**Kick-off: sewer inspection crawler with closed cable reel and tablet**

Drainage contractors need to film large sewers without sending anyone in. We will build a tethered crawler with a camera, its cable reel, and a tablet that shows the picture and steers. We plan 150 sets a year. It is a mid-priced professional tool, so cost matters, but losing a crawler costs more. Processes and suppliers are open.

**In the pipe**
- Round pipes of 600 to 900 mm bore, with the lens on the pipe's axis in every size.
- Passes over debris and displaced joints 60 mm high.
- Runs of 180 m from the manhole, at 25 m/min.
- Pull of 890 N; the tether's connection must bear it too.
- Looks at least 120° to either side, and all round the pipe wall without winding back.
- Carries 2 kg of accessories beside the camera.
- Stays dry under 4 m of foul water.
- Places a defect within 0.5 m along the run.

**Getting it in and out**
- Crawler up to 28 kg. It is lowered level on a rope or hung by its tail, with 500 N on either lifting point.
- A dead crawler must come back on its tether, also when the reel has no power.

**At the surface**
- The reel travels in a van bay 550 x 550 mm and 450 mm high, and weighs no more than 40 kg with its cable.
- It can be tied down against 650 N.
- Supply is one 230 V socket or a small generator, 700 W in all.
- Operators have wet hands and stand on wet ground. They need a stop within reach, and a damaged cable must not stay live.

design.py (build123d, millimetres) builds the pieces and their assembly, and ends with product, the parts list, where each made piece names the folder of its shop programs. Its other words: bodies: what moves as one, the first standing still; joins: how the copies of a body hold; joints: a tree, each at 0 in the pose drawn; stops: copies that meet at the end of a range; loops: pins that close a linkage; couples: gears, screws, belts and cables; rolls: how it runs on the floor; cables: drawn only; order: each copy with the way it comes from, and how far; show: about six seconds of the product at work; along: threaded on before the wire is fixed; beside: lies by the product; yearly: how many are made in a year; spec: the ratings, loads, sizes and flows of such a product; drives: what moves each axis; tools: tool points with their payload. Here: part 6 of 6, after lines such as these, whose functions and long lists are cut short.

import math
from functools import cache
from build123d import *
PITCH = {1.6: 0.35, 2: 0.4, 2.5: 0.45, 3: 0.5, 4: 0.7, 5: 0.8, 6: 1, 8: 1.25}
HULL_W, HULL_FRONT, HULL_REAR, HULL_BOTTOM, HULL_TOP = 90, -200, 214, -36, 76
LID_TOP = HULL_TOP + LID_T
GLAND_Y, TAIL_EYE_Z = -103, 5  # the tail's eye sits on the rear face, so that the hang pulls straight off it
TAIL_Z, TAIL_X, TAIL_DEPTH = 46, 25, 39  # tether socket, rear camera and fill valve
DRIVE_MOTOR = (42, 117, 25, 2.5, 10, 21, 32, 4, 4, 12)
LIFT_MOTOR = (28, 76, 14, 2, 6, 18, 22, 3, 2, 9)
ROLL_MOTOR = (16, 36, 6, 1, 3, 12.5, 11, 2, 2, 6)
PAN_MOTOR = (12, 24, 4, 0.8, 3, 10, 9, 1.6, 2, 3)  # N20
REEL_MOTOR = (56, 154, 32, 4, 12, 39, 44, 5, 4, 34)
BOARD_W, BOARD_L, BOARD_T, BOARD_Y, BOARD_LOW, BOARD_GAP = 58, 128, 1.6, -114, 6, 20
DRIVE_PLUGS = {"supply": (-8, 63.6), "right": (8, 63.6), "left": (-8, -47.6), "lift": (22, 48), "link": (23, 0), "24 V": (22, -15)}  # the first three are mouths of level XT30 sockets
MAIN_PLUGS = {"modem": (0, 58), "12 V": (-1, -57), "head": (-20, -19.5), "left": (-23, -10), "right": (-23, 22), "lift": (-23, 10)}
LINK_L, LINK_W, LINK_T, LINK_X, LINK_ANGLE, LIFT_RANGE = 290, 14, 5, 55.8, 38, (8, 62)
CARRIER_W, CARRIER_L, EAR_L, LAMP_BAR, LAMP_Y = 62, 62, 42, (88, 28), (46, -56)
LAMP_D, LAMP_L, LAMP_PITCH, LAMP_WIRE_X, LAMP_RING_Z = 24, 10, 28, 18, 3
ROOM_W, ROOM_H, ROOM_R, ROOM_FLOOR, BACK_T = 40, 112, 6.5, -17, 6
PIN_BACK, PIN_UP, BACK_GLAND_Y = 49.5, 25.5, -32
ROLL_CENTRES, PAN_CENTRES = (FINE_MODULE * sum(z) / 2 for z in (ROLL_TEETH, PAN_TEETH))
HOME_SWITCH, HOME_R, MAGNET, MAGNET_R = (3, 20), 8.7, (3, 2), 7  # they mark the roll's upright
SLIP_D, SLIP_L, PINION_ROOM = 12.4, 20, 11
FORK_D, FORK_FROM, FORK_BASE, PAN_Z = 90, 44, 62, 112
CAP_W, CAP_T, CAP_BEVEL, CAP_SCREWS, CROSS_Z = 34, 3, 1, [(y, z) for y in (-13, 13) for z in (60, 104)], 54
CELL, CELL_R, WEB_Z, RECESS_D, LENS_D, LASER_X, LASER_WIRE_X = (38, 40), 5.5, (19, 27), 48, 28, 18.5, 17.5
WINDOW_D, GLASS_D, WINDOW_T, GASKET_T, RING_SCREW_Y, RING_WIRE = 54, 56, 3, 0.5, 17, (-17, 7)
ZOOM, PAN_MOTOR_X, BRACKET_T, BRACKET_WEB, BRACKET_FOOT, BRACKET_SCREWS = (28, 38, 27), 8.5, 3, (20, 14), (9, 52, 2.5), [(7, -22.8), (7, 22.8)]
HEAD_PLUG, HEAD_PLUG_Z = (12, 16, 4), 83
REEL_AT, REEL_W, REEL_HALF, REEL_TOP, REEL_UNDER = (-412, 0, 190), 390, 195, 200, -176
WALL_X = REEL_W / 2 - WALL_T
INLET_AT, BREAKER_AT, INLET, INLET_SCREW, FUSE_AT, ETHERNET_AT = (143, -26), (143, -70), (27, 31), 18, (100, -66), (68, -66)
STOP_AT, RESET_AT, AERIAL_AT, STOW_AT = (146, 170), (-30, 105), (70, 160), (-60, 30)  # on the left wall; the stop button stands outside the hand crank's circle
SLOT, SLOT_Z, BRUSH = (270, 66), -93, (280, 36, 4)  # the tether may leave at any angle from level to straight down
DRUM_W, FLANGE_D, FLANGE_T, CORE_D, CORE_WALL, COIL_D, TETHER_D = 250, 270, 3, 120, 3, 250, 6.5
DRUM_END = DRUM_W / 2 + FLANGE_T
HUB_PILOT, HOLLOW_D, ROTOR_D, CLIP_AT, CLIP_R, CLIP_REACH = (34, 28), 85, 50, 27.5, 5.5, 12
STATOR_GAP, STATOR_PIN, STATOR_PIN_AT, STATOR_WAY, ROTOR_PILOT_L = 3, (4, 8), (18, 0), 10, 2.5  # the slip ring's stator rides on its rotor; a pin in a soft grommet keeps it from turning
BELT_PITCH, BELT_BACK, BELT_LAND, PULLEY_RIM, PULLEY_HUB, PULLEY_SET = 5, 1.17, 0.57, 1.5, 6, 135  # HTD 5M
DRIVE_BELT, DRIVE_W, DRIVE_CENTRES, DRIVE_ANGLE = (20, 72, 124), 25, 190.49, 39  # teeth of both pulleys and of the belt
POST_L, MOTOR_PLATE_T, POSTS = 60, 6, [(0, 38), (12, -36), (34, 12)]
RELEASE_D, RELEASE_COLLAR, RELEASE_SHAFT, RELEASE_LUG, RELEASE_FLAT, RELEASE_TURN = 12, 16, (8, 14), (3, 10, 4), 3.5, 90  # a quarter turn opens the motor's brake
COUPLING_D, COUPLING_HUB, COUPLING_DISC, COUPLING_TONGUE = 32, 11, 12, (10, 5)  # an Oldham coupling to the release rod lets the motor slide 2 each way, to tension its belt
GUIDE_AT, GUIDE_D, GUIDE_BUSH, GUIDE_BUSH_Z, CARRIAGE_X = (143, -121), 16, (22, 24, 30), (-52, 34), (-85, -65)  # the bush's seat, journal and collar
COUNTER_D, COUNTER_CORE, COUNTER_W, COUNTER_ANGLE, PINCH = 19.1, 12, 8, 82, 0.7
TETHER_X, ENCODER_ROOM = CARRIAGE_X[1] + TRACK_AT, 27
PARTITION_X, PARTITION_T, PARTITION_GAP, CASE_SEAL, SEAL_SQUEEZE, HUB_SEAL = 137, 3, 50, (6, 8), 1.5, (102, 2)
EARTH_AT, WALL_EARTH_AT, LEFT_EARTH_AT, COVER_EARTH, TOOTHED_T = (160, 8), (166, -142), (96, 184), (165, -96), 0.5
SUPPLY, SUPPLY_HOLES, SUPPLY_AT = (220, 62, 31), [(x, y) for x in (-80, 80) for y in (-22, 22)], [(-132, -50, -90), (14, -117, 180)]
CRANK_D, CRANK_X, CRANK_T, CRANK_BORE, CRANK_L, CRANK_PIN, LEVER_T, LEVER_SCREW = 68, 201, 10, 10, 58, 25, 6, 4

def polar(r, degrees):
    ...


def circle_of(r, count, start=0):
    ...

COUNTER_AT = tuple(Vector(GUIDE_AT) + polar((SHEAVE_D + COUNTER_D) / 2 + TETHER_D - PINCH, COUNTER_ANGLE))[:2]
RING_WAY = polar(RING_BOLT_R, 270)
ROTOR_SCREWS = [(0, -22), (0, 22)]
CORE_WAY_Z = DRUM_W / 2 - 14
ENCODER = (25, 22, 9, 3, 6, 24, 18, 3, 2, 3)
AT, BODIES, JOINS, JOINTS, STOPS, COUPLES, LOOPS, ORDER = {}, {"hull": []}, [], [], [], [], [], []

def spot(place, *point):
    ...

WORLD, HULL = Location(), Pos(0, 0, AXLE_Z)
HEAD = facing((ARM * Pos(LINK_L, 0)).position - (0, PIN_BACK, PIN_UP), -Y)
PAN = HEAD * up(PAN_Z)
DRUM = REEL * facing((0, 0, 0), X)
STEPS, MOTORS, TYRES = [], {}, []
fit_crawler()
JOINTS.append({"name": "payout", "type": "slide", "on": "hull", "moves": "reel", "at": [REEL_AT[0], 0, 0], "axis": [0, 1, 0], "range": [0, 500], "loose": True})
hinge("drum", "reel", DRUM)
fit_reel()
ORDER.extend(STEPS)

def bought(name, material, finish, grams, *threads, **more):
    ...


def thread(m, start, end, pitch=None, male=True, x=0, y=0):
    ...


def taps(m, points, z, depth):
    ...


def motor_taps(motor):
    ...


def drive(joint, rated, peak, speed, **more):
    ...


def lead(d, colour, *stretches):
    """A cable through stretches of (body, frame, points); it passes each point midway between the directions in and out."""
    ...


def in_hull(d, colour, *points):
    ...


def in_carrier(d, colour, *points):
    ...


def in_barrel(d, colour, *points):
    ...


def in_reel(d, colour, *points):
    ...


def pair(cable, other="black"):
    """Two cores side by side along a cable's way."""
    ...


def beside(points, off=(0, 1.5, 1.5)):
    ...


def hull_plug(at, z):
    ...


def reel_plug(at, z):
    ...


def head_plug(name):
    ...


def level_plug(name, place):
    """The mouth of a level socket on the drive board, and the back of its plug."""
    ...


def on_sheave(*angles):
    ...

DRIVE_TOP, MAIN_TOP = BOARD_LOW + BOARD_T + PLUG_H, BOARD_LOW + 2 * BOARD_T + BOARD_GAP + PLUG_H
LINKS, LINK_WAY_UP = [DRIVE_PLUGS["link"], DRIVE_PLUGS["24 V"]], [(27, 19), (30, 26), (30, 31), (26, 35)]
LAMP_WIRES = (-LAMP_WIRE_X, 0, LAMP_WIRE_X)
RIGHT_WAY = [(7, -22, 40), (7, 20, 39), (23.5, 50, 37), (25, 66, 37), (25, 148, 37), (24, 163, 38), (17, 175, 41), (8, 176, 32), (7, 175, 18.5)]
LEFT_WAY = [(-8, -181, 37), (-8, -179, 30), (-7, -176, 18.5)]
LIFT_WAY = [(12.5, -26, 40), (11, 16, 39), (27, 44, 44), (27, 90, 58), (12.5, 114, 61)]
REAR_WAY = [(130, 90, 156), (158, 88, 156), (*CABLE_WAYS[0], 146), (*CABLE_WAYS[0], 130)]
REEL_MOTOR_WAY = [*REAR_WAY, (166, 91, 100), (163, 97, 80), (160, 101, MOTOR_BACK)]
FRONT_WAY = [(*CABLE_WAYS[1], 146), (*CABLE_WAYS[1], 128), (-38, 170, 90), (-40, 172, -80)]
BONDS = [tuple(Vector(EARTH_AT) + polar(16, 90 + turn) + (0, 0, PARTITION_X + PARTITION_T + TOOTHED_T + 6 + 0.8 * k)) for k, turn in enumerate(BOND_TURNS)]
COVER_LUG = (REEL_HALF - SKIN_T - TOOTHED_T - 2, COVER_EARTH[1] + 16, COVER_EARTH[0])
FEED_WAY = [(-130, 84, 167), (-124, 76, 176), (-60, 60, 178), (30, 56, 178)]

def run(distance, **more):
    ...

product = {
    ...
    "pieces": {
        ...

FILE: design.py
        "Gear case cord": bought("O-ring of 2 mm cord, NBR 70, for the gear case", "rubber NBR", "black rubber", 2.9),
        "Hood cord": bought("O-ring of 1.5 mm cord, NBR 70, for the hood", "rubber NBR", "black rubber", 0.5),
        "Carrier cord": bought("O-ring of 1.5 mm cord, NBR 70, for the carrier", "rubber NBR", "black rubber", 0.7),
        "Fork cap cord": bought("O-ring of 1.5 mm cord, NBR 70, for the fork cap", "rubber NBR", "black rubber", 0.4),
        "Window O-ring": {"bought": "ORING 50x1.5", "finish": "black rubber"},
        "Neck O-ring": {"bought": "ORING 54x1.5", "finish": "black rubber"},
        "Spindle O-ring": {"bought": "ORING 23x1.5", "finish": "black rubber"},
        "Dome O-ring": {"bought": "ORING 56x1.5", "finish": "black rubber"},
        "Trunnion O-ring": {"bought": "ORING 9.5x1.5", "finish": "black rubber"},
        "Pivot O-ring": {"bought": "ORING 7x1.5", "finish": "black rubber"},
        "Lamp O-ring": {"bought": "ORING 21.5x1.5", "finish": "black rubber"},
        "Fitting O-ring 10": {"bought": "ORING 10x1.5", "finish": "black rubber"},
        "Fitting O-ring 12": {"bought": "ORING 12x1.5", "finish": "black rubber"},
        "Fitting O-ring 20": {"bought": "ORING 20x1.5", "finish": "black rubber"},
        "Fitting O-ring 40": {"bought": "ORING 40x1.5", "finish": "black rubber"},
        "Key 5x10": bought("parallel key 5 x 5 x 10, round ends, C45", "steel C45", "steel", 1.8),
        "Key 5x25": bought("parallel key 5 x 5 x 25, round ends, C45", "steel C45", "steel", 4.7),
        "Key 4x20": bought("parallel key 4 x 4 x 20, round ends, C45", "steel C45", "steel", 2.4),
        "Key 3x8": bought("parallel key 3 x 3 x 8, round ends, C45", "steel C45", "steel", 0.5),
        "Key 6x80": bought("parallel key 6 x 6 x 80, round ends, C45", "steel C45", "steel", 22),
        "Key 5x14": bought("parallel key 5 x 5 x 14, square ends, C45", "steel C45", "steel", 2.7),
        "Key 5x22": bought("parallel key 5 x 5 x 22, square ends, C45", "steel C45", "steel", 4.3),
        "Spring pin 2x14": bought("spring pin 2 x 14, slotted, ISO 8752", "spring steel", "blackened steel", 0.2),
        "Circlip 15": bought("shaft circlip DIN 471 15 x 1, groove 14.3 x 1.1", "spring steel", "blackened steel", 0.8, flexible=True),
        "Circlip 20": bought("shaft circlip DIN 471 20 x 1.2, groove 19 x 1.3", "spring steel", "blackened steel", 1.4, flexible=True),
        "Shim ring 20": bought("support washer DIN 988 20 x 28 x 2", "steel", "steel", 4.7),
        "Washer M5": bought("large washer ISO 7093 M5, 15 x 1.2, A2", "stainless steel", "stainless steel", 1.5),
        "Plain washer M6": {"bought": "ISO7089 M6", "finish": "stainless steel"},
        "Earth stud": {"bought": "STUD M4x10", "finish": "#c9ccd4 paint"},
        "Tether clip": bought("rubber-lined steel P-clip for a 6.5 cable, 12 wide, M5", "zinc steel", "zinc steel", 5),
        "Core grommet": bought("push-in rubber grommet for a 16 mm hole, bore 11", "rubber", "black rubber", 0.8),
        "Partition grommet": bought("push-in rubber grommet for a 16 mm hole, bore 11.5, 5 long", "rubber", "black rubber", 0.9),
        "Rod grommet": bought("push-in rubber grommet for a 20 mm hole, bore 15.5", "rubber", "black rubber", 1.2),
        "Stator grommet": bought("push-in soft silicone grommet for a 10 mm hole, bore 3.8, 30 Shore A", "silicone rubber", "white rubber", 0.5),
        "Lead sleeve": bought("silicone sleeve 4 x 5.2 x 8", "silicone rubber", "white rubber", 0.1),
        "Nut M4": {"bought": "ISO4032 M4", "finish": "stainless steel"},
        "Toothed washer M3": bought("toothed lock washer DIN 6797 A, M3, A2", "stainless steel", "stainless steel", 0.05),
        "Toothed washer M4": bought("toothed lock washer DIN 6797 A, M4, A2", "stainless steel", "stainless steel", 0.1),
        "Earth lug": bought("ring terminal M4 for 1.5 mm2, tinned copper", "copper", "tin", 1),
        "Lock nut M6": {"bought": "ISO7040 M6", "finish": "stainless steel"},
        "Lock nut M5": {"bought": "ISO7040 M5", "finish": "stainless steel"},
        "Idler pin": bought("hardened dowel pin 12 m6 x 24, steel, ISO 8734", "hardened steel, 60 HRC", "ground steel", 21),
        "Stop pin": bought("hardened dowel pin 8 m6 x 30, stainless, ISO 8734", "hardened stainless steel, 52 HRC", "stainless steel", 11.7),
        "Dowel 3x10": bought("hardened dowel pin 3 m6 x 10, stainless, ISO 8734", "hardened stainless steel, 52 HRC", "stainless steel", 0.55),
        "Needle bearing": bought("drawn cup needle bearing HK1210, 12 x 16 x 10", "case-hardened sheet steel", "bright steel", 4.6),
        "Pinion bearing": bought("drawn cup needle bearing HK1612, 16 x 22 x 12", "case-hardened sheet steel", "bright steel", 12),
        "Thrust washer": bought("sintered bronze thrust washer 16 x 24 x 1", "sintered bronze", "bronze", 1.7),
        "Bevel wheel bearing": bought("drawn cup needle bearing HK2010, 20 x 26 x 10", "case-hardened sheet steel", "bright steel", 12),
        "Bevel wheel race": bought("needle bearing inner ring IR 15 x 20 x 13, ground", "hardened steel, 60 HRC", "ground steel", 14),
        "Axle thrust washer": bought("sintered bronze thrust washer 20 x 32 x 1.5", "sintered bronze", "bronze", 5),
        "Roll clutch ring": bought("tolerance ring 20 x 21 x 4.5, slips at 1.6 N m", "stainless spring steel", "stainless steel", 0.4),
        "Pan clutch ring": bought("tolerance ring 6 x 7 x 6, slips at 0.9 N m", "stainless spring steel", "stainless steel", 0.15),
        "Pivot bush": bought("flanged plain bush 8 x 10 x 5.5, flange 15, plastic", "filled pa6 with solid lubricant", "dark grey plastic", 0.4),
        "Level-wind bush": bought("flanged plain bush 12 x 14 x 6, flange 20, plastic", "filled pa6 with solid lubricant", "dark grey plastic", 0.6),
        "Shoulder screw 8x16": bought("shoulder screw 8 x 16, M6, ISO 7379, stainless", "stainless steel", "stainless steel", 14, thread(6, 0, -11)),
        "Shoulder screw 8x10": bought("shoulder screw 8 x 10, M6, ISO 7379, stainless", "stainless steel", "stainless steel", 11, thread(6, 0, -11)),
        "Shoulder screw 6x8": bought("shoulder screw 6 x 8, M5, ISO 7379, stainless", "stainless steel", "stainless steel", 6, thread(5, 0, -9.5)),
        "Standoff M3x6": bought("brass board pillar M3 x 6 with stud", "brass", "brass", 1.3, thread(3, 0, -6), *taps(3, [(0, 0)], BOARD_LOW, 5)),
        "Standoff M3x20": bought("brass board pillar M3 x 20 with stud", "brass", "brass", 3.2, thread(3, 0, -6), *taps(3, [(0, 0)], BOARD_GAP, 7.5)),
        "Motor post": bought("hexagon standoff M6 x 60, 10 across flats, steel", "steel", "zinc steel", 34, *taps(6, [(0, 0)], POST_L, 15), *taps(6, [(0, 0)], 0, -15)),
        "Partition post": bought("hexagon standoff M4 x 50, 7 across flats, brass", "brass", "brass", 16, *taps(4, [(0, 0)], PARTITION_GAP, 10), *taps(4, [(0, 0)], 0, -10)),
        "Drive motor": bought("planetary gear motor 42 mm, 24 V 80 W, 0.6 ohm, 43:1, 80 rpm, 8.5 N m, 30 N m peak at 16 A, with encoder", "steel", "dark grey paint", 900, *motor_taps(DRIVE_MOTOR)),
        "Drive motor shaft": bought("planetary gear motor 42 mm, 24 V 80 W, 0.6 ohm, 43:1, 80 rpm, 8.5 N m, 30 N m peak at 16 A, with encoder", "steel", "steel", 20),
        "Lift motor": bought("planetary gear motor 28 mm, 24 V 12 W, 30 rpm, 2 N m at 0.7 A, with encoder", "steel", "dark grey paint", 230, *motor_taps(LIFT_MOTOR)),
        "Lift motor shaft": bought("planetary gear motor 28 mm, 24 V 12 W, 30 rpm, 2 N m at 0.7 A, with encoder", "steel", "steel", 6),
        "Roll motor": bought("planetary gear motor 16 mm, 12 V 1.5 W, 25 rpm, 0.2 N m, with encoder", "steel", "dark grey paint", 32, *motor_taps(ROLL_MOTOR)),
        "Roll motor shaft": bought("planetary gear motor 16 mm, 12 V 1.5 W, 25 rpm, 0.2 N m, with encoder", "steel", "steel", 1),
        "Reel motor": bought("planetary gear motor 56 mm, 24 V 180 W, 300 rpm, 5.7 N m, IP65, with encoder, brake, and a hand release with its switch", "steel", "dark grey paint", 2300, *taps(5, circle_of(REEL_MOTOR[6] / 2, 4, 45 - DRIVE_ANGLE), 0, 10)),
        "Reel motor shaft": bought("planetary gear motor 56 mm, 24 V 180 W, 300 rpm, 5.7 N m, IP65, with encoder, brake, and a hand release with its switch", "steel", "steel", 45),
        "Brake release shaft": bought("planetary gear motor 56 mm, 24 V 180 W, 300 rpm, 5.7 N m, IP65, with encoder, brake, and a hand release with its switch", "steel", "steel", 11),
        "Pan motor": bought("micro gear motor N20, 12 V 1 W, 30 rpm, 0.1 N m, with encoder", "steel", "steel", 11, *taps(1.6, circle_of(PAN_MOTOR[6] / 2, 2), 0, 2.5)),
        "Pan motor shaft": bought("micro gear motor N20, 12 V 1 W, 30 rpm, 0.1 N m, with encoder", "steel", "steel", 0.7),
        "Encoder": bought("incremental rotary encoder 25 mm, 3.3 to 5 V, 1000 lines, IP65", "aluminium", "black plastic", 35, *motor_taps(ENCODER)),
        "Encoder shaft": bought("incremental rotary encoder 25 mm, 3.3 to 5 V, 1000 lines, IP65", "steel", "steel", 6),
        "Roll pinion": bought("spur pinion m0.5, 16 teeth, 3 mm D bore, steel", "steel", "steel", 1.3),
        "Pan pinion": bought("spur pinion m0.5, 14 teeth, 3 mm D bore, steel", "steel", "steel", 1),
        "Bevel pinion": bought("bevel pinion m2, 12 teeth, ratio 2, on a ground 16 shank with a two-flat bore 10, case-hardened", "hardened steel", "blackened steel", 52),
        "Bevel wheel": bought("bevel gear m2, 24 teeth, ratio 2, bore 15 with keyway, case-hardened", "hardened steel", "blackened steel", 88),
        "Worm wheel": bought("throated worm wheel m1.5, 36 teeth, single start, bore 14 with keyway, CuSn12", "phosphor bronze", "bronze", 255),
        "Pulley 72": bought("timing pulley HTD 5M, 72 teeth, 25 mm belt, bore 20 with keyway", "aluminium", "aluminium", 800),
        "Pulley 24": bought("timing pulley HTD 5M, 24 teeth, 9 mm belt, bore 20 with keyway", "aluminium", "aluminium", 36),
        "Pulley 48": bought("timing pulley HTD 5M, 48 teeth, 9 mm belt, bore 12 with keyway, on a slip hub set to 2 N m", "aluminium", "aluminium", 260),
        "Pulley 20": bought("timing pulley HTD 5M, 20 teeth, 25 mm belt, bore 12 with keyway", "steel", "zinc steel", 150, {"male": False, "d": 3, "pitch": 0.5, "from": [*polar(11.5, PULLEY_SET), -PULLEY_HUB / 2], "to": [*polar(6, PULLEY_SET), -PULLEY_HUB / 2]}),
        "Drive belt": bought("high-power timing belt HTD 5M, 25 wide, endless, 620 long, 124 teeth, 1100 N working pull", "rubber", "black rubber", 58),
        "Level-wind belt": bought("timing belt HTD 5M, 9 wide, endless, 500 long, 100 teeth", "rubber", "black rubber", 17),
        "Belt roller stud": bought("belt tension roller 22 x 12 on an M6 stud, sealed ball bearing", "steel", "zinc steel", 14, thread(6, 0, -15)),
        "Belt roller": bought("belt tension roller 22 x 12 on an M6 stud, sealed ball bearing", "steel", "steel", 20),
        "Fairlead axle": bought("conveyor roller 30 x 380, stainless tube on sealed ball bearings, axle 10 tapped M6, 600 N", "stainless steel", "stainless steel", 230, *taps(6, [(0, 0)], WALL_X, 15), *taps(6, [(0, 0)], -WALL_X, -15)),
        "Fairlead roller": bought("conveyor roller 30 x 380, stainless tube on sealed ball bearings, axle 10 tapped M6, 600 N", "stainless steel", "stainless steel", 350),
        "Release coupling hub": bought("Oldham coupling 32 x 34, bores 8, set-screw hubs, 7 N m, 2.5 of offset", "aluminium", "aluminium", 25, {"male": False, "d": 4, "pitch": PITCH[4], "from": [0, COUPLING_D / 2, COUPLING_HUB / 2], "to": [0, RELEASE_SHAFT[0] / 2, COUPLING_HUB / 2]}),
        "Release coupling disc": bought("Oldham coupling 32 x 34, bores 8, set-screw hubs, 7 N m, 2.5 of offset", "acetal (POM)", "black plastic", 9),
        "Level-wind screw": bought("self-reversing lead screw 20 x 13 with pawl nut, stroke 236", "stainless steel", "stainless steel", 720),
        "Level-wind nut": bought("self-reversing lead screw 20 x 13 with pawl nut, stroke 236", "bronze", "bronze", 90),
        "Gas spring tube": bought("gas spring 6/15 with eyes, stroke 40, 145 long, 100 N, stainless", "stainless steel", "stainless steel", 45),
        "Gas spring rod": bought("gas spring 6/15 with eyes, stroke 40, 145 long, 100 N, stainless", "stainless steel", "chrome", 20),
        "Tyre": bought("pneumatic tyre 3.00-4 with inner tube, road tread", "rubber", "black rubber", 850),
        "Tyre valve": bought("bent tyre valve TR87", "brass", "brass", 9),
        "Lamp": bought("LED spot lamp 24 mm, 12 V 2 W, IP68", "aluminium", "dark grey paint", 8),
        "Lamp emitter": bought("LED spot lamp 24 mm, 12 V 2 W, IP68", "silicone", "#d8c98a plastic", 0.2),
        "Window gasket": bought("flat gasket 50 x 58 x 0.5, NBR", "rubber NBR", "black rubber", 0.2),
        "Lead bush": bought("insulating bush for a 5 mm hole, nylon", "PA6", "black plastic", 0.2),
        "Window": bought("toughened glass window 56 x 3", "glass", "clear", 18),
        "Zoom camera": bought("zoom camera module 8 MP, 10x, single-pair Ethernet, 12 V 3 W", "plastic", "black plastic", 70, *taps(2, [(0, -RING_SCREW_Y), (0, RING_SCREW_Y)], WEB_Z[0], 7.5)),
        "Laser": bought("laser dot module 6 mm, 650 nm, 3.3 V 1 mW", "brass", "brass", 1.2),
        "Home switch": bought("Hall switch 3 x 20, 3 to 24 V, open collector, operates at 5 mT", "stainless steel", "stainless steel", 1),
        "Home magnet": bought("disc magnet 3 x 2, N42", "neodymium", "nickel", 0.1),
        "Head plug": bought("latching wire-to-wire plug pair, 2 x 6 ways, 1.25 pitch, 1 A", "PA66", "white plastic", 0.8),
        "Roll slip ring": bought("capsule slip ring 12.4 mm, 12 ways, 2 A", "plastic", "black plastic", 7),
        "Roll slip ring rotor": bought("capsule slip ring 12.4 mm, 12 ways, 2 A", "plastic", "black plastic", 1),
        "Reel slip ring": bought("slip ring 44 mm on ball bearings, with flange and torque pin, 4 ways, 10 A 250 V", "aluminium", "#b02a22 paint", 170),
        "Reel slip ring rotor": bought("slip ring 44 mm on ball bearings, with flange and torque pin, 4 ways, 10 A 250 V", "aluminium", "aluminium", 20, *taps(3, ROTOR_SCREWS, 6, 6)),
        "Cable gland": bought("brass cable gland M12 x 1.5, cable 3 to 6.5, IP68", "brass", "nickel", 12, thread(12, 0, -6, 1.5)),
        "Eye bolt": bought("lifting eye bolt DIN 580 M8, A2", "stainless steel", "stainless steel", 50, thread(8, 0, -13)),
        "Pad eye": bought("oblong pad eye 68 x 22, bow 6, two M6, A4, 250 kg", "stainless steel", "stainless steel", 52),
        "Tether socket": bought("bulkhead socket M20 x 1.5, 4 poles, 10 A 250 V, IP68", "stainless steel", "stainless steel", 55, thread(20, 0, -13, 1.5), thread(18, 5, 16, 1)),
        "Tether plug": bought("cable plug M18 x 1, 4 poles, 10 A 250 V, IP68, with bend guard and strength member clamp", "stainless steel", "black plastic", 80, thread(18, 5, 16, 1, False)),
        "Rear camera": bought("bulkhead camera M12 x 1 with LED ring, 12 V 1 W, IP68", "stainless steel", "black plastic", 15, thread(12, 0, -13, 1)),
        "Fill valve": bought("fill valve M10 x 1 with cap, Schrader core", "brass", "nickel", 15, thread(10, 0, -8, 1)),
        "Converter": bought("DC-DC converter quarter brick, 43 to 110 V in, 24 V 16.7 A 400 W out", "aluminium", "black plastic", 85),
        "Line filter": bought("power-line blocking filter, 110 V DC 8 A, 50 dB from 2 to 30 MHz", "plastic", "grey plastic", 35),
        "Modem": bought("power-line modem module, two single-pair Ethernet ports and a serial port, 12 V 3 W", "plastic", "dark grey plastic", 40),
        "Radio": bought("Wi-Fi access point and satellite receiver module, single-pair Ethernet, aerial sockets, 12 V 3 W", "plastic", "dark grey plastic", 40),
        "Aerial": bought("Wi-Fi and satellite puck aerial 46, M12 x 1 stud, with leads, IP67", "plastic", "black plastic", 45, thread(12, 0, -12, 1)),
        "Ethernet socket": bought("single-pair Ethernet panel socket M12 x 1, IP67", "brass", "nickel", 18, thread(12, 0, -15, 1)),
        "Stop relay": bought("safety relay module with latch and monitored manual reset, 2 contacts 110 V DC 10 A, supply 80 to 125 V DC", "plastic", "yellow plastic", 55),
        "Insulation monitor": bought("insulation monitor for unearthed 24 to 120 V DC, fed by that net; its contact opens under 25 kohm, and without supply", "plastic", "grey plastic", 45),
        "Tether fuse": bought("panel fuse holder M12 x 1, IP67, with fuse 5 x 20, T 4 A, 300 V DC", "plastic", "black plastic", 8, thread(12, 0, -22, 1)),
        "Power supply": bought("fanless enclosed power supply 48 V 350 W, 7.3 A, 220 x 62 x 31, with PFC and current limit, 90 % efficient", "aluminium", "aluminium", 680, *taps(4, SUPPLY_HOLES, 0, -4)),
        "Mains switch": bought("rocker switch 30 x 22, 2 poles, 250 V 16 A, lit red, IP65", "plastic", "#c0281e plastic", 14),
        "Meter": bought("panel meter 48 x 29, 100 V 10 A DC, IP65 front", "plastic", "black plastic", 20),
        "Mains inlet": bought("IEC C14 inlet with fuse 5 A, 250 V 10 A, screw flange with gasket, IP54", "plastic", "black plastic", 16),
        "Residual-current breaker": bought("panel residual-current breaker, 2 poles, 250 V 10 A, 30 mA, IP65 front", "plastic", "black plastic", 50),
        "Stop button": bought("emergency stop button 22 mm, twist release, 2 NC in a sealed block, 250 V 6 A, IP67", "plastic", "red plastic", 55, thread(22, 0, -16, 1)),
        "Stop button nut": bought("ring nut M22 x 1", "plastic", "black plastic", 2, thread(22, 0, 6, 1, False)),
        "Reset button": bought("momentary push button 16 mm, flush, 1 NO, 250 V 3 A, IP67, with potted tabs", "stainless steel", "stainless steel", 14, thread(16, 0, -15, 1)),
        "Reset button nut": bought("panel nut M16 x 1, 18 across flats", "brass", "nickel", 2, thread(16, 0, 3, 1, False)),
        "Breather": bought("pressure compensation vent M40 x 1.5, cap 56, with membrane, IP66", "aluminium", "aluminium", 55, thread(40, 0, -11, 1.5)),
        "Breather nut": bought("lock nut M40 x 1.5, 46 across flats, polyamide", "PA6", "grey plastic", 4, thread(40, 0, 5, 1.5, False)),
        "Grip": bought("recessed handle 106 x 30, glass-filled nylon", "PA6-GF30", "black plastic", 21),
        "Shoe": bought("rubber U edging for 5 mm plate, 11 x 8, 22 long", "rubber", "black rubber", 1.7),
        "Brush strip": bought("self-adhesive strip brush 280 x 36 x 4, nylon", "PA6", "black plastic", 20),
        "Crank knob": bought("tapered knob 16 with M6 stud", "plastic", "grey plastic", 5, thread(6, 0, -LEVER_T)),
        "Hand crank": bought("hand crank 125, square 14, with fold-away handle", "aluminium", "black paint", 170),
        "Star knob": bought("star knob 40 with M6 x 30 stud", "plastic", "black plastic", 24, thread(6, 0, -30)),
        "Shroud plug": bought("rubber plug for a 37 mm bore", "rubber", "black rubber", 8),
        "Tether": bought("tether cable 6.5 mm, 2 x 1.5 mm2, aramid 4.4 kN, 200 m", "polyurethane", "black rubber", 12000),
        "Tablet": bought("rugged tablet 10.4 inch, sunlight readable", "plastic", "black plastic", 1100),
        "Tablet screen": bought("rugged tablet 10.4 inch, sunlight readable", "glass", "#0a0c0e plastic", 110),
        "Button screw M3x8": {"bought": "ISO7380 M3x8", "finish": "stainless steel"},
        "Button screw M3x6": {"bought": "ISO7380 M3x6", "finish": "stainless steel"},
        "Button screw M4x12": {"bought": "ISO7380 M4x12", "finish": "stainless steel"},
        "Button screw M4x20": {"bought": "ISO7380 M4x20", "finish": "stainless steel"},
        "Button screw M4x8": {"bought": "ISO7380 M4x8", "finish": "stainless steel"},
        "Button screw M5x10": {"bought": "ISO7380 M5x10", "finish": "stainless steel"},
        "Button screw M5x12": {"bought": "ISO7380 M5x12", "finish": "stainless steel"},
        "Button screw M6x16": {"bought": "ISO7380 M6x16", "finish": "stainless steel"},
        "Cap screw M1.6x5": {"bought": "ISO4762 M1.6x5", "finish": "stainless steel"},
        "Cap screw M2x16": {"bought": "ISO4762 M2x16", "finish": "stainless steel"},
        "Cap screw M3x10": {"bought": "ISO4762 M3x10", "finish": "stainless steel"},
        "Cap screw M3x16": {"bought": "ISO4762 M3x16", "finish": "stainless steel"},
        "Cap screw M3x25": {"bought": "ISO4762 M3x25", "finish": "stainless steel"},
        "Cap screw M3x30": {"bought": "ISO4762 M3x30", "finish": "stainless steel"},
        "Cap screw M3x6": {"bought": "ISO4762 M3x6", "finish": "stainless steel"},
        "Cap screw M3x8": {"bought": "ISO4762 M3x8", "finish": "stainless steel"},
        "Cap screw M4x10": {"bought": "ISO4762 M4x10", "finish": "stainless steel"},
        "Cap screw M4x16": {"bought": "ISO4762 M4x16", "finish": "stainless steel"},
        "Cap screw M4x20": {"bought": "ISO4762 M4x20", "finish": "stainless steel"},
        "Cap screw M4x30": {"bought": "ISO4762 M4x30", "finish": "stainless steel"},
        "Cap screw M4x45": {"bought": "ISO4762 M4x45", "finish": "stainless steel"},
        "Cap screw M4x6": {"bought": "ISO4762 M4x6", "finish": "stainless steel"},
        "Cap screw M5x12": {"bought": "ISO4762 M5x12", "finish": "stainless steel"},
        "Cap screw M5x16": {"bought": "ISO4762 M5x16", "finish": "stainless steel"},
        "Cap screw M5x20": {"bought": "ISO4762 M5x20", "finish": "stainless steel"},
        "Cap screw M6x20": {"bought": "ISO4762 M6x20", "finish": "stainless steel"},
        "Countersunk screw M2.5x8": {"bought": "ISO10642 M2.5x8", "finish": "stainless steel"},
        "Countersunk screw M2x6": {"bought": "ISO10642 M2x6", "finish": "stainless steel"},
        "Countersunk screw M3x10": {"bought": "ISO10642 M3x10", "finish": "stainless steel"},
        "Countersunk screw M3x12": {"bought": "ISO10642 M3x12", "finish": "stainless steel"},
        "Countersunk screw M3x8": {"bought": "ISO10642 M3x8", "finish": "stainless steel"},
        "Countersunk screw M4x12": {"bought": "ISO10642 M4x12", "finish": "stainless steel"},
        "Countersunk screw M4x14": {"bought": "ISO10642 M4x14", "finish": "stainless steel"},
        "Countersunk screw M4x16": {"bought": "ISO10642 M4x16", "finish": "stainless steel"},
        "Countersunk screw M5x20": {"bought": "ISO10642 M5x20", "finish": "stainless steel"},
        "Countersunk screw M6x16": {"bought": "ISO10642 M6x16", "finish": "stainless steel"},
        "Set screw M3x4": {"bought": "ISO4026 M3x4", "finish": "stainless steel"},

        "Set screw M4x12": {"bought": "ISO4026 M4x12", "finish": "stainless steel"},
    },
    "bodies": BODIES,
    "joins": JOINS,
    "joints": JOINTS,
    "stops": STOPS,
    "loops": LOOPS,
    "couples": COUPLES,
    "rolls": {"along": [0, -1, 0], "wheels": TYRES, "driven_by": "right rear axle"},
    "beside": ["Tablet-1", "Tablet screen-1"],
    "drives": [
        drive("right rear axle", 16, 57, 239),  # through the gear train; the peak is 16 A in a stalled motor, which takes 9.6 V and 154 W; the tyres slip near 12 N m
        drive("left rear axle", 16, 57, 239),
        drive("lift", 20, 40, 5, brake=True),  # no brake is fitted: the worm locks itself
        drive("camera roll", 0.7, 1.5, 37),
        drive("camera pan", 0.4, 0.8, 42),
        drive("drum", 20, 40, 500, brake=True),  # 32 m/min on the bare core
    ],
    "tools": [{"on": "Carrier-1", "at": spot(HEAD), "payload_kg": 2}],
    # Rail           Source                                       Feeds
    # 230 V, 2.9 A   fused inlet, 30 mA breaker, two-pole switch  both supplies; earth to studs on partition, both walls and both covers
    # 96 V, 7.3 A    two isolated 48 V supplies in series         insulation monitor and stop relay, always; through that relay: meter, reel converter, line filter
    # tether, 96 V   line filter, T 4 A fuse                      reel modem, slip ring; its 4.8 ohm leave the crawler 71 V at 5.2 A and 370 W
    # 24 V, 16.7 A   a converter in the reel; one in the hull     drive board, main board; in the hull the modem lies before the line filter
    # 12 V, 3 A      TPS5430 on each main board                   modem, radio, rear camera; red cable to head board, lamps, zoom camera
    # 3.3 V, 0.5 A   R-78E on each main board                     controller, sensors, motor encoders, tether counter
    # 3.3 V, 0.06 A  AMS1117 on the head board                    its controller, roll and pan encoders, home switch, lasers
    # Load                      Driver or input                             Cable
    # wheel motors, 4.5 A       hull drive board, a MOSFET bridge each      1.5 mm2 pairs on XT30, 16 A at stall; grey encoder leads to the main board
    #                           both stalled draw 13 A of the rail; a comparator cuts each bridge at 16 A, and at 2 A when the rail sags under 21 V
    # lift motor, 1 A peak      hull drive board, DRV8871                   0.35 mm2 pair; grey encoder lead to the main board; it finds zero on its stop pins
    # roll and pan, 0.7 A peak  head board, DRV8848                         ribbons with both encoder channels; pan through the roll slip ring and the head plug
    # roll's home switch        head board                                  grey lead; the pan finds zero on its stop
    # lamps, LED ring           head board, two MOSFET dimmers              thin pairs; the ring's through the roll slip ring
    # rear camera, 0.1 A        hull main board, its 12 V plug              red pair; white pair to the hull modem
    # each main board           its modem's serial port                     blue lead, with the modem's 12 V
    # reel motor, 10 A          reel drive board, a MOSFET bridge           1.5 mm2 pair on XT30, 20 A at low speed, with the board's JP1 closed; grey encoder lead to the main board
    # reel brake, 0.5 A         reel drive board, DRV8871                   white pair; it holds without current, and the lever opens it
    # brake's release switch    reel main board, third encoder plug         grey pair, input to ground; the lever opens it, and the drive stops
    # tether counter            reel main board, timer inputs               grey lead, in a loop that follows the carriage
    # stop button, monitor      the stop relay's safety loop, in series     yellow pairs; either drops the relay, which cuts both poles of every drive's 96 V and stays off
    # reset button              the stop relay's reset input                blue pair; the relay pulls in only as it is let go with the loop closed, also after switching on
    "cables": [
        lead(TETHER_D, "black", ("drum", DRUM, (*polar((COIL_D - TETHER_D) / 2, -66), TETHER_X)), ("level-wind", DRUM, *on_sheave(114, 98, COUNTER_ANGLE, 67), (REEL_HALF + 2, SLOT_Z, TETHER_X)), ("reel", DRUM, (250, -116, TETHER_X), (340, -165, TETHER_X), (420, -186, 100)), ("hull", HULL, (-90, 470, -110), (0, 360, 30), (0, HULL_REAR + 100, TAIL_Z), (0, HULL_REAR + 85, TAIL_Z))),
        lead(TETHER_D, "black", ("drum", DRUM, (60, 0, CORE_WAY_Z), (53, 0, CORE_WAY_Z), *[(CLIP_AT + x, 0, DRUM_W / 2 - CLIP_R) for x in (9, 0, -8)])),
        *pair(lead(2.2, "red", ("drum", DRUM, (CLIP_AT - 8, 0, DRUM_W / 2 - CLIP_R), (7, 0, 119), (0, 0, DRUM_END - ROTOR_PILOT_L)))),  # the tether's cores, to the slip ring
        lead(6, "red", ("hull", HULL, hull_plug(MAIN_PLUGS["head"], MAIN_TOP), (-10, -115, 68), (0, GLAND_Y, 75), (0, GLAND_Y, LID_TOP + 19), (2, GLAND_Y + 1, LID_TOP + 32)), ("lift", HULL, (32, -88, 160), (45, -92, 196), (37, -124, 220)), ("carrier", HEAD, (4, BACK_GLAND_Y + 1, -108), (0, BACK_GLAND_Y, -CARRIER_L - BACK_T - 19), (0, BACK_GLAND_Y, -CARRIER_L))),  # 230 lie free between the glands, so that the bow stays wide over the whole lift
        *pair(in_hull(2, "red", (0, 201, TAIL_Z), (0, 184, TAIL_Z), (0, 173, 52), (0, 165, 53))),  # socket to line filter
        *pair(in_hull(2, "red", (-18.5, 154, 55), (-23, 154, 54), (-26, 154, 48), (-23, 154, 42), (-18.5, 154, 41))),  # line filter to converter
        *pair(in_hull(1.2, "red", (-10, 165, 56), (-15, 173, 57), (-25, 168, 59), (-25, 140, 59), (-24, 110, 48), (-20, 96, 42))),  # tether to modem
        *pair(in_hull(1.2, "white", (TAIL_X, 201, TAIL_Z), (TAIL_X, 184, TAIL_Z), (23, 160, 50), (23, 112, 50), (19, 96, 46))),  # rear camera to modem
        *pair(in_hull(1, "red", hull_plug(MAIN_PLUGS["12 V"], MAIN_TOP), (4, -166, 71), (14, -150, 72), (16, -110, 72), (17, -60, 71), (19, -41, 66), (19, -38, 46), (15, -24, 37), (13, 20, 37), (20, 38, 39), (23, 48, 48), (22, 62, 53), (23, 112, 54), (23, 160, 53), (TAIL_X, 184, TAIL_Z + 2.5), (TAIL_X, 201, TAIL_Z + 2.5))),  # its 12 V
        *pair(in_hull(2.2, "red", (-18.5, 132, 40), (-25, 120, 39), (-25, 50, 39), (-7, 20, 39), (-7, -22, 40), *level_plug("supply", hull_plug)[::-1])),  # 24 V
        *pair(in_hull(2, "red", *level_plug("right", hull_plug), *RIGHT_WAY)),
        *pair(in_hull(2, "red", *level_plug("left", hull_plug), *LEFT_WAY)),
        *pair(in_hull(1.4, "red", hull_plug(DRIVE_PLUGS["lift"], DRIVE_TOP), (15, -44, 48), *LIFT_WAY)),
        *pair(in_hull(1, "grey", hull_plug(MAIN_PLUGS["right"], MAIN_TOP), (-8, -60, 71), (6, -41, 66), (7, -36, 52), *beside(RIGHT_WAY))),  # encoders
        *pair(in_hull(1, "grey", hull_plug(MAIN_PLUGS["left"], MAIN_TOP), (-26, -140, 70), (-12, -166, 70), (-8, -181, 62), *beside(LEFT_WAY, (3, 0, 0)))),
        *pair(in_hull(1, "grey", hull_plug(MAIN_PLUGS["lift"], MAIN_TOP), (-4, -70, 71), (11, -41, 66), (12, -36, 52), *beside(LIFT_WAY))),
        *pair(in_hull(1.5, "blue", hull_plug(MAIN_PLUGS["modem"], MAIN_TOP), (-1, -41, 65), (-2, -36, 48), (0, -22, 40), (0, 47, 40))),
        *pair(in_hull(1, "white", (0, GLAND_Y, 76), (1, -94, 71), (-4, -60, 71), (-5, -41, 66), (-5, -36, 49), (-3.5, -22, 41), (-3.5, 47, 41))),  # from the red cable to the modem
        *[in_hull(1.2, "grey", hull_plug((x, y), DRIVE_TOP), *[hull_plug((across, y), z) for across, z in LINK_WAY_UP], hull_plug((x, y), MAIN_TOP)) for x, y in LINKS],
        *pair(in_carrier(1.5, "red", (0, BACK_GLAND_Y, -CARRIER_L), (0, -22, -54), (1, -10, -52), head_plug("hull"))),
        *pair(in_carrier(1.1, "red", head_plug("roll"), (10, 4, -50), (9, -8, -51), (6, -16, -51), (3, -20, -46))),
        *pair(in_carrier(1.5, "grey", head_plug("slip ring"), (-13, 4, -48), (-11, -11, -45), (-10, -11.5, -34), (-4, -5, -27), (0, 0, -SLIP_L))),
        *pair(in_carrier(0.9, "grey", head_plug("home"), (0, 46, -44), (0, 48, -37), (0, 40, -31), (0, 16, -29), (0, HOME_R, -HOME_SWITCH[1]))),
        *pair(in_carrier(1, "white", (0, 0, -SLIP_L), (-5, -4, -28), (-12, -13, -36), (-12.5, -19, -46), (-6, -27, -54), (0, BACK_GLAND_Y, -CARRIER_L))),
        *[core for x in LAMP_WIRES for core in pair(in_carrier(0.9, "white", head_plug("upper"), (11, 47, -46), (10, 48.5, -36), (x, LAMP_Y[0], -24), (x, LAMP_Y[0], -18), (x, LAMP_Y[0], -LAMP_L)))],
        *[core for x in LAMP_WIRES for core in pair(in_carrier(0.9, "white", head_plug("lower"), (-8, 20, -52), (-13, -14, -50), (-14, -38, -36), (x, LAMP_Y[1] + 1, -25), (x, LAMP_Y[1], -18), (x, LAMP_Y[1], -LAMP_L)))],
        *pair(lead(1, "grey", ("camera roll", HEAD, (0, 0, 8), (0, 0, 47), (-7, 0, CROSS_Z), (-33, 0, CROSS_Z), (-38.6, 0, 60), (-38.6, 0, HEAD_PLUG_Z - HEAD_PLUG[1] / 2)))),  # slip ring to head plug
        *pair(lead(1, "grey", ("camera roll", HEAD, (-38.6, 0, HEAD_PLUG_Z + HEAD_PLUG[1] / 2), (-39.2, 0, 98), (-39.4, 0, 106), (-34, 0, PAN_Z), (-22, 0, PAN_Z)), ("camera pan", PAN, (-ZOOM[0] / 2, 0, 0)))),
        *pair(in_barrel(0.8, "red", (-14, 11, -3), (-16.5, 11, -9), (-16.5, 10, -16), (-16.5, 6, -PAN_CENTRES))),  # pan motor
        *pair(in_barrel(0.8, "white", (-14, 11, 8), (*RING_WIRE, 15), (*RING_WIRE, WEB_Z[1]))),  # LED ring
        *[core for s in (1, -1) for core in pair(in_barrel(0.6, "red", (s * 14, 7, 16), (s * 16.5, 3, 16.2), (s * LASER_WIRE_X, 0, 18), (s * LASER_WIRE_X, 0, WEB_Z[1] - 7)))],
        *pair(in_reel(2.5, "brown", (140, -32, 173), (140, -35, 158), (140, -47, 148), (140, -59, 150), (140, -62, 159)), "blue"),  # inlet to breaker
        *pair(in_reel(2.5, "brown", (140, -78, 159), (135, -78, 149), (124, -66, 147), (122, -30, 160), (126, 30, 178), (129, 100, 180), (128, 140, 166), (134, 162, 162), (144, 167, 173)), "blue"),  # breaker to switch
        *pair(in_reel(2.5, "brown", (140, 167, 173), (124, 164, 162), (70, 149, 168), (-20, 138, 180), (-90, 122, 181), (-128, 78, 181), (-132, 57, 173), (-132, 52, 157)), "blue"),  # switch to the supplies
        *pair(in_reel(2.5, "brown", (136, 167, 173), (124, 156, 164), (124, 100, 184), (122, 20, 184), (118, -60, 180), (118, -104, 177), (117, -117, 157)), "blue"),
        in_reel(2.5, "green", (143, -20, 173), (139, -17, 158), (141, -11, 146), (*tuple(Vector(EARTH_AT) + polar(16, 225))[:2], 142.5)),  # earth
        in_reel(2.5, "green", BONDS[0], (161, -30, 148), (163, -70, 156), (165, -100, 180), (WALL_EARTH_AT[0], -116, 187), (WALL_EARTH_AT[0], WALL_EARTH_AT[1] + 16, WALL_X - 2.5)),  # of the right wall
        in_reel(2.5, "green", BONDS[1], (180, -18, 150), (186, -48, 168), (190, -68, 166), COVER_LUG),  # of the top cover
        in_reel(2.5, "green", BONDS[2], (164, 50, 152), (169, 74, 156), (171, 85, 146), (171, 86, 130), (182, 100, 100), (184, 140, 50), (165, 172, -20), (130, 186, -140), (124, 184, -181), (LEFT_EARTH_AT[0] + 16, LEFT_EARTH_AT[1], 2.5 - WALL_X)),  # of the left wall
        in_reel(2.5, "green", BONDS[3], (134, 24, 152), (112, -8, 164), (70, -42, 168), (20, -76, 168), (-40, -84, 178), (-150, -60, 178), (-180, -56, 175), (-190, -68, 167), (-COVER_LUG[0], *COVER_LUG[1:])),  # of the front cover
        in_reel(1.2, "green", BONDS[3], (134, 22, 150), (110, -12, 160), (68, -40, 162), (20, -72, 162), (-50, -68, 162), (-66, -66, 153)),  # of the insulation monitor
        in_reel(2.5, "red", (-120, -153, 157), (-116, -151, 174), (-98, -138, 178), (-89, -130, 170), (-88, -129, 157)),  # the supplies in series
        in_reel(2.5, "red", (-140, -153, 157), (-139, -148, 173), (-132, -128, 179), (-112, -70, 178), (-90, -20, 170), (-82, -2, 153)),  # 96 V to the stop relay
        in_reel(2.5, "black", (-88, -106, 157), (-88, -102, 173), (-85, -84, 178), (-78, -30, 172), (-74, -2, 153)),
        in_reel(1.2, "red", (-143, -153, 157), (-143, -148, 175), (-134, -128, 183), (-104, -84, 177), (-91, -66, 165), (-89, -62, 153)),  # 96 V to the insulation monitor, ahead of the relay
        in_reel(1.2, "black", (-88, -110, 157), (-85, -108, 173), (-79, -92, 176), (-77, -78, 168), (-76, -72, 153)),
        *pair(in_reel(1.2, "yellow", (-62, -4, 153), (-62, -11, 160), (-62, -30, 160), (-62, -36, 153))),  # its contact, to the relay
        *pair(in_reel(2, "red", (-84, 30, 153), (-85, 42, 164), (-90, 72, 164), (-94, 86, 153))),  # relay to converter
        *pair(in_reel(2, "red", (-96, 94, 153), (-97, 94, 167), (-104, 94, 175), (-113, 94, 174), (-116, 94, 167))),  # and on to the line filter
        *pair(in_reel(1.2, "red", (-98, 104, 153), (-88, 120, 164), (0, 142, 164), (80, 153, 166), (100, 164, 168), (106, 167, 177))),  # meter
        in_reel(2, "red", *FEED_WAY, (68, 0, 174), (92, -44, 160), (99, -62, 162), (*FUSE_AT, 173)),  # line filter to fuse
        in_reel(2, "red", (FUSE_AT[0] + 6, FUSE_AT[1], 180), (112, -58, 176), (106, -24, 168), (90, -4, 162), (86, 4, 153)),  # fuse to modem
        in_reel(2, "black", *beside(FEED_WAY, (0, -3, 0)), (66, 22, 170), (80, 8, 162), (82, 4, 153)),
        *pair(in_reel(1.5, "red", (84, 0, 153), (78, -14, 166), (50, -48, 174), (14, -60, 175), (*RING_WAY, 183), (*RING_WAY, 189), (*RING_WAY, 200.5), (0, -53, 203.4), (0, -40, 203), (0, -22, 198))),  # modem to slip ring
        *pair(in_reel(2.2, "red", (-83, 92, 148), *level_plug("supply", reel_plug)[::-1])),  # 24 V
        *pair(in_reel(1.5, "blue", reel_plug(MAIN_PLUGS["modem"], MAIN_TOP), (-40, 97, 182), (20, 76, 183), (62, 56, 170), (74, 42, 153))),  # main board to modem
        *pair(in_reel(1.5, "blue", reel_plug(MAIN_PLUGS["12 V"], MAIN_TOP), (73, 103, 180), (88, 116, 172), (93, 122, 153))),  # 12 V to the radio
        *pair(in_reel(1, "white", (90, 36, 153), (94, 52, 164), (102, 102, 166), (105, 116, 153))),  # Ethernet, modem to radio
        *pair(in_reel(1, "white", (72, 8, 153), (70, -12, 161), (68, -54, 163), (68, -64, 170), (*ETHERNET_AT, 180))),  # and to the panel socket
        in_reel(2.8, "black", (92, 148, 153), (82, 151, 162), (10, 152, 162), (-18, 157, 158), *beside(FRONT_WAY, (2.5, 1, 0))[:-1], (-36, 174, -90), (10, 170, -145), (60, 162, -164), (*AERIAL_AT, -183)),  # radio to aerial
        *[in_reel(1.2, "grey", reel_plug((x, y), DRIVE_TOP), *[reel_plug((across, y), z) for across, z in LINK_WAY_UP], reel_plug((x, y), MAIN_TOP)) for x, y in LINKS],
        *pair(in_reel(2.2, "red", *level_plug("left", reel_plug), *beside(REEL_MOTOR_WAY, (-1.5, -1.5, 0)))),
        *pair(in_reel(1.2, "white", reel_plug(DRIVE_PLUGS["lift"], DRIVE_TOP), (-35, 128, 158), (-18, 138, 158), (60, 137, 160), (80, 120, 164), (110, 99, 161), *beside(REEL_MOTOR_WAY, (-2, 2.5, 2)))),  # brake
        *pair(in_reel(1, "grey", reel_plug(MAIN_PLUGS["right"], MAIN_TOP), (-3, 79, 180), (70, 86, 180), *beside(REEL_MOTOR_WAY, (0.5, 3.5, 4)))),  # its encoder
        *pair(in_reel(1, "grey", reel_plug(MAIN_PLUGS["lift"], MAIN_TOP), (5, 73, 179), (30, 72, 179), (72, 81, 178), *beside(REEL_MOTOR_WAY, (-4, 1, -2)))),  # its release switch
        *pair(lead(1.5, "grey", ("reel", DRUM, reel_plug(MAIN_PLUGS["left"], MAIN_TOP), (29, 78, 179), (80, 84, 176), *beside([*REAR_WAY, (180, 84, 100)], (2.5, 1, 3)), (184, 72, 30), (184, 30, 0)), ("level-wind", DRUM, (184, -25, -30), (184, -14, -76), (180, -22, -104), (162, -44, -106), (COUNTER_AT[0], COUNTER_AT[1] + 6, CARRIAGE_X[1] - 4 - ENCODER[1] - ENCODER[9])))),  # counter
        *pair(in_reel(1.5, "yellow", (-72, 32, 153), (-69, 48, 166), (-66, 110, 168), (-46, 146, 164), (-32, 154, 156), *beside([*FRONT_WAY, (-20, 184, -106)], (-1.5, -1, 0)), (40, 188, -112), (124, 176, -118), (143, 171, -131), (*STOP_AT, -148))),  # stop button
        *pair(in_reel(1.2, "blue", (-78, 32, 153), (-75, 48, 168), (-64, 110, 173), (-44, 146, 169), (-32, 158, 158), *beside([*FRONT_WAY, (-40, 162, -126)], (-1.5, 2.5, 0)), (-32, 120, -142), (*RESET_AT, -152), (*RESET_AT, -169))),  # reset button
    ],
    "order": ORDER,
    "show": [
        {"move": run(0, lift=LIFT_RANGE[0] - LINK_ANGLE), "seconds": 1},
        {"light": True, "seconds": 0.3},
        {"move": run(300), "seconds": 1.6},
        {"move": {"lift": LIFT_RANGE[1] - LINK_ANGLE}, "seconds": 1.2},
        {"move": {"camera pan": -90}, "seconds": 0.6},
        {"move": {"camera roll": 360}, "seconds": 1.5, "steady": True},
        {"move": {**run(0), "lift": 0, "camera pan": 0}, "seconds": 1.5},
    ],
    "spec": {
        "grams": 56000,
        "volts": 230,
        "watts": 700,
        "loads": [
            {"on": "Pad eye-2", "newtons": 500, "way": [0, 0, 1]},  # lowered level on a rope
            {"on": "Pad eye-1", "newtons": 500, "way": [0, 1, 0]},  # hung by its tail
            {"on": "Tether plug-1", "newtons": 890, "way": [0, 1, 0]},
            {"on": "Eye bolt-1", "newtons": 650, "way": [0, -1, 0]},  # the reel tied down against its drum's peak pull
        ],
    },
}
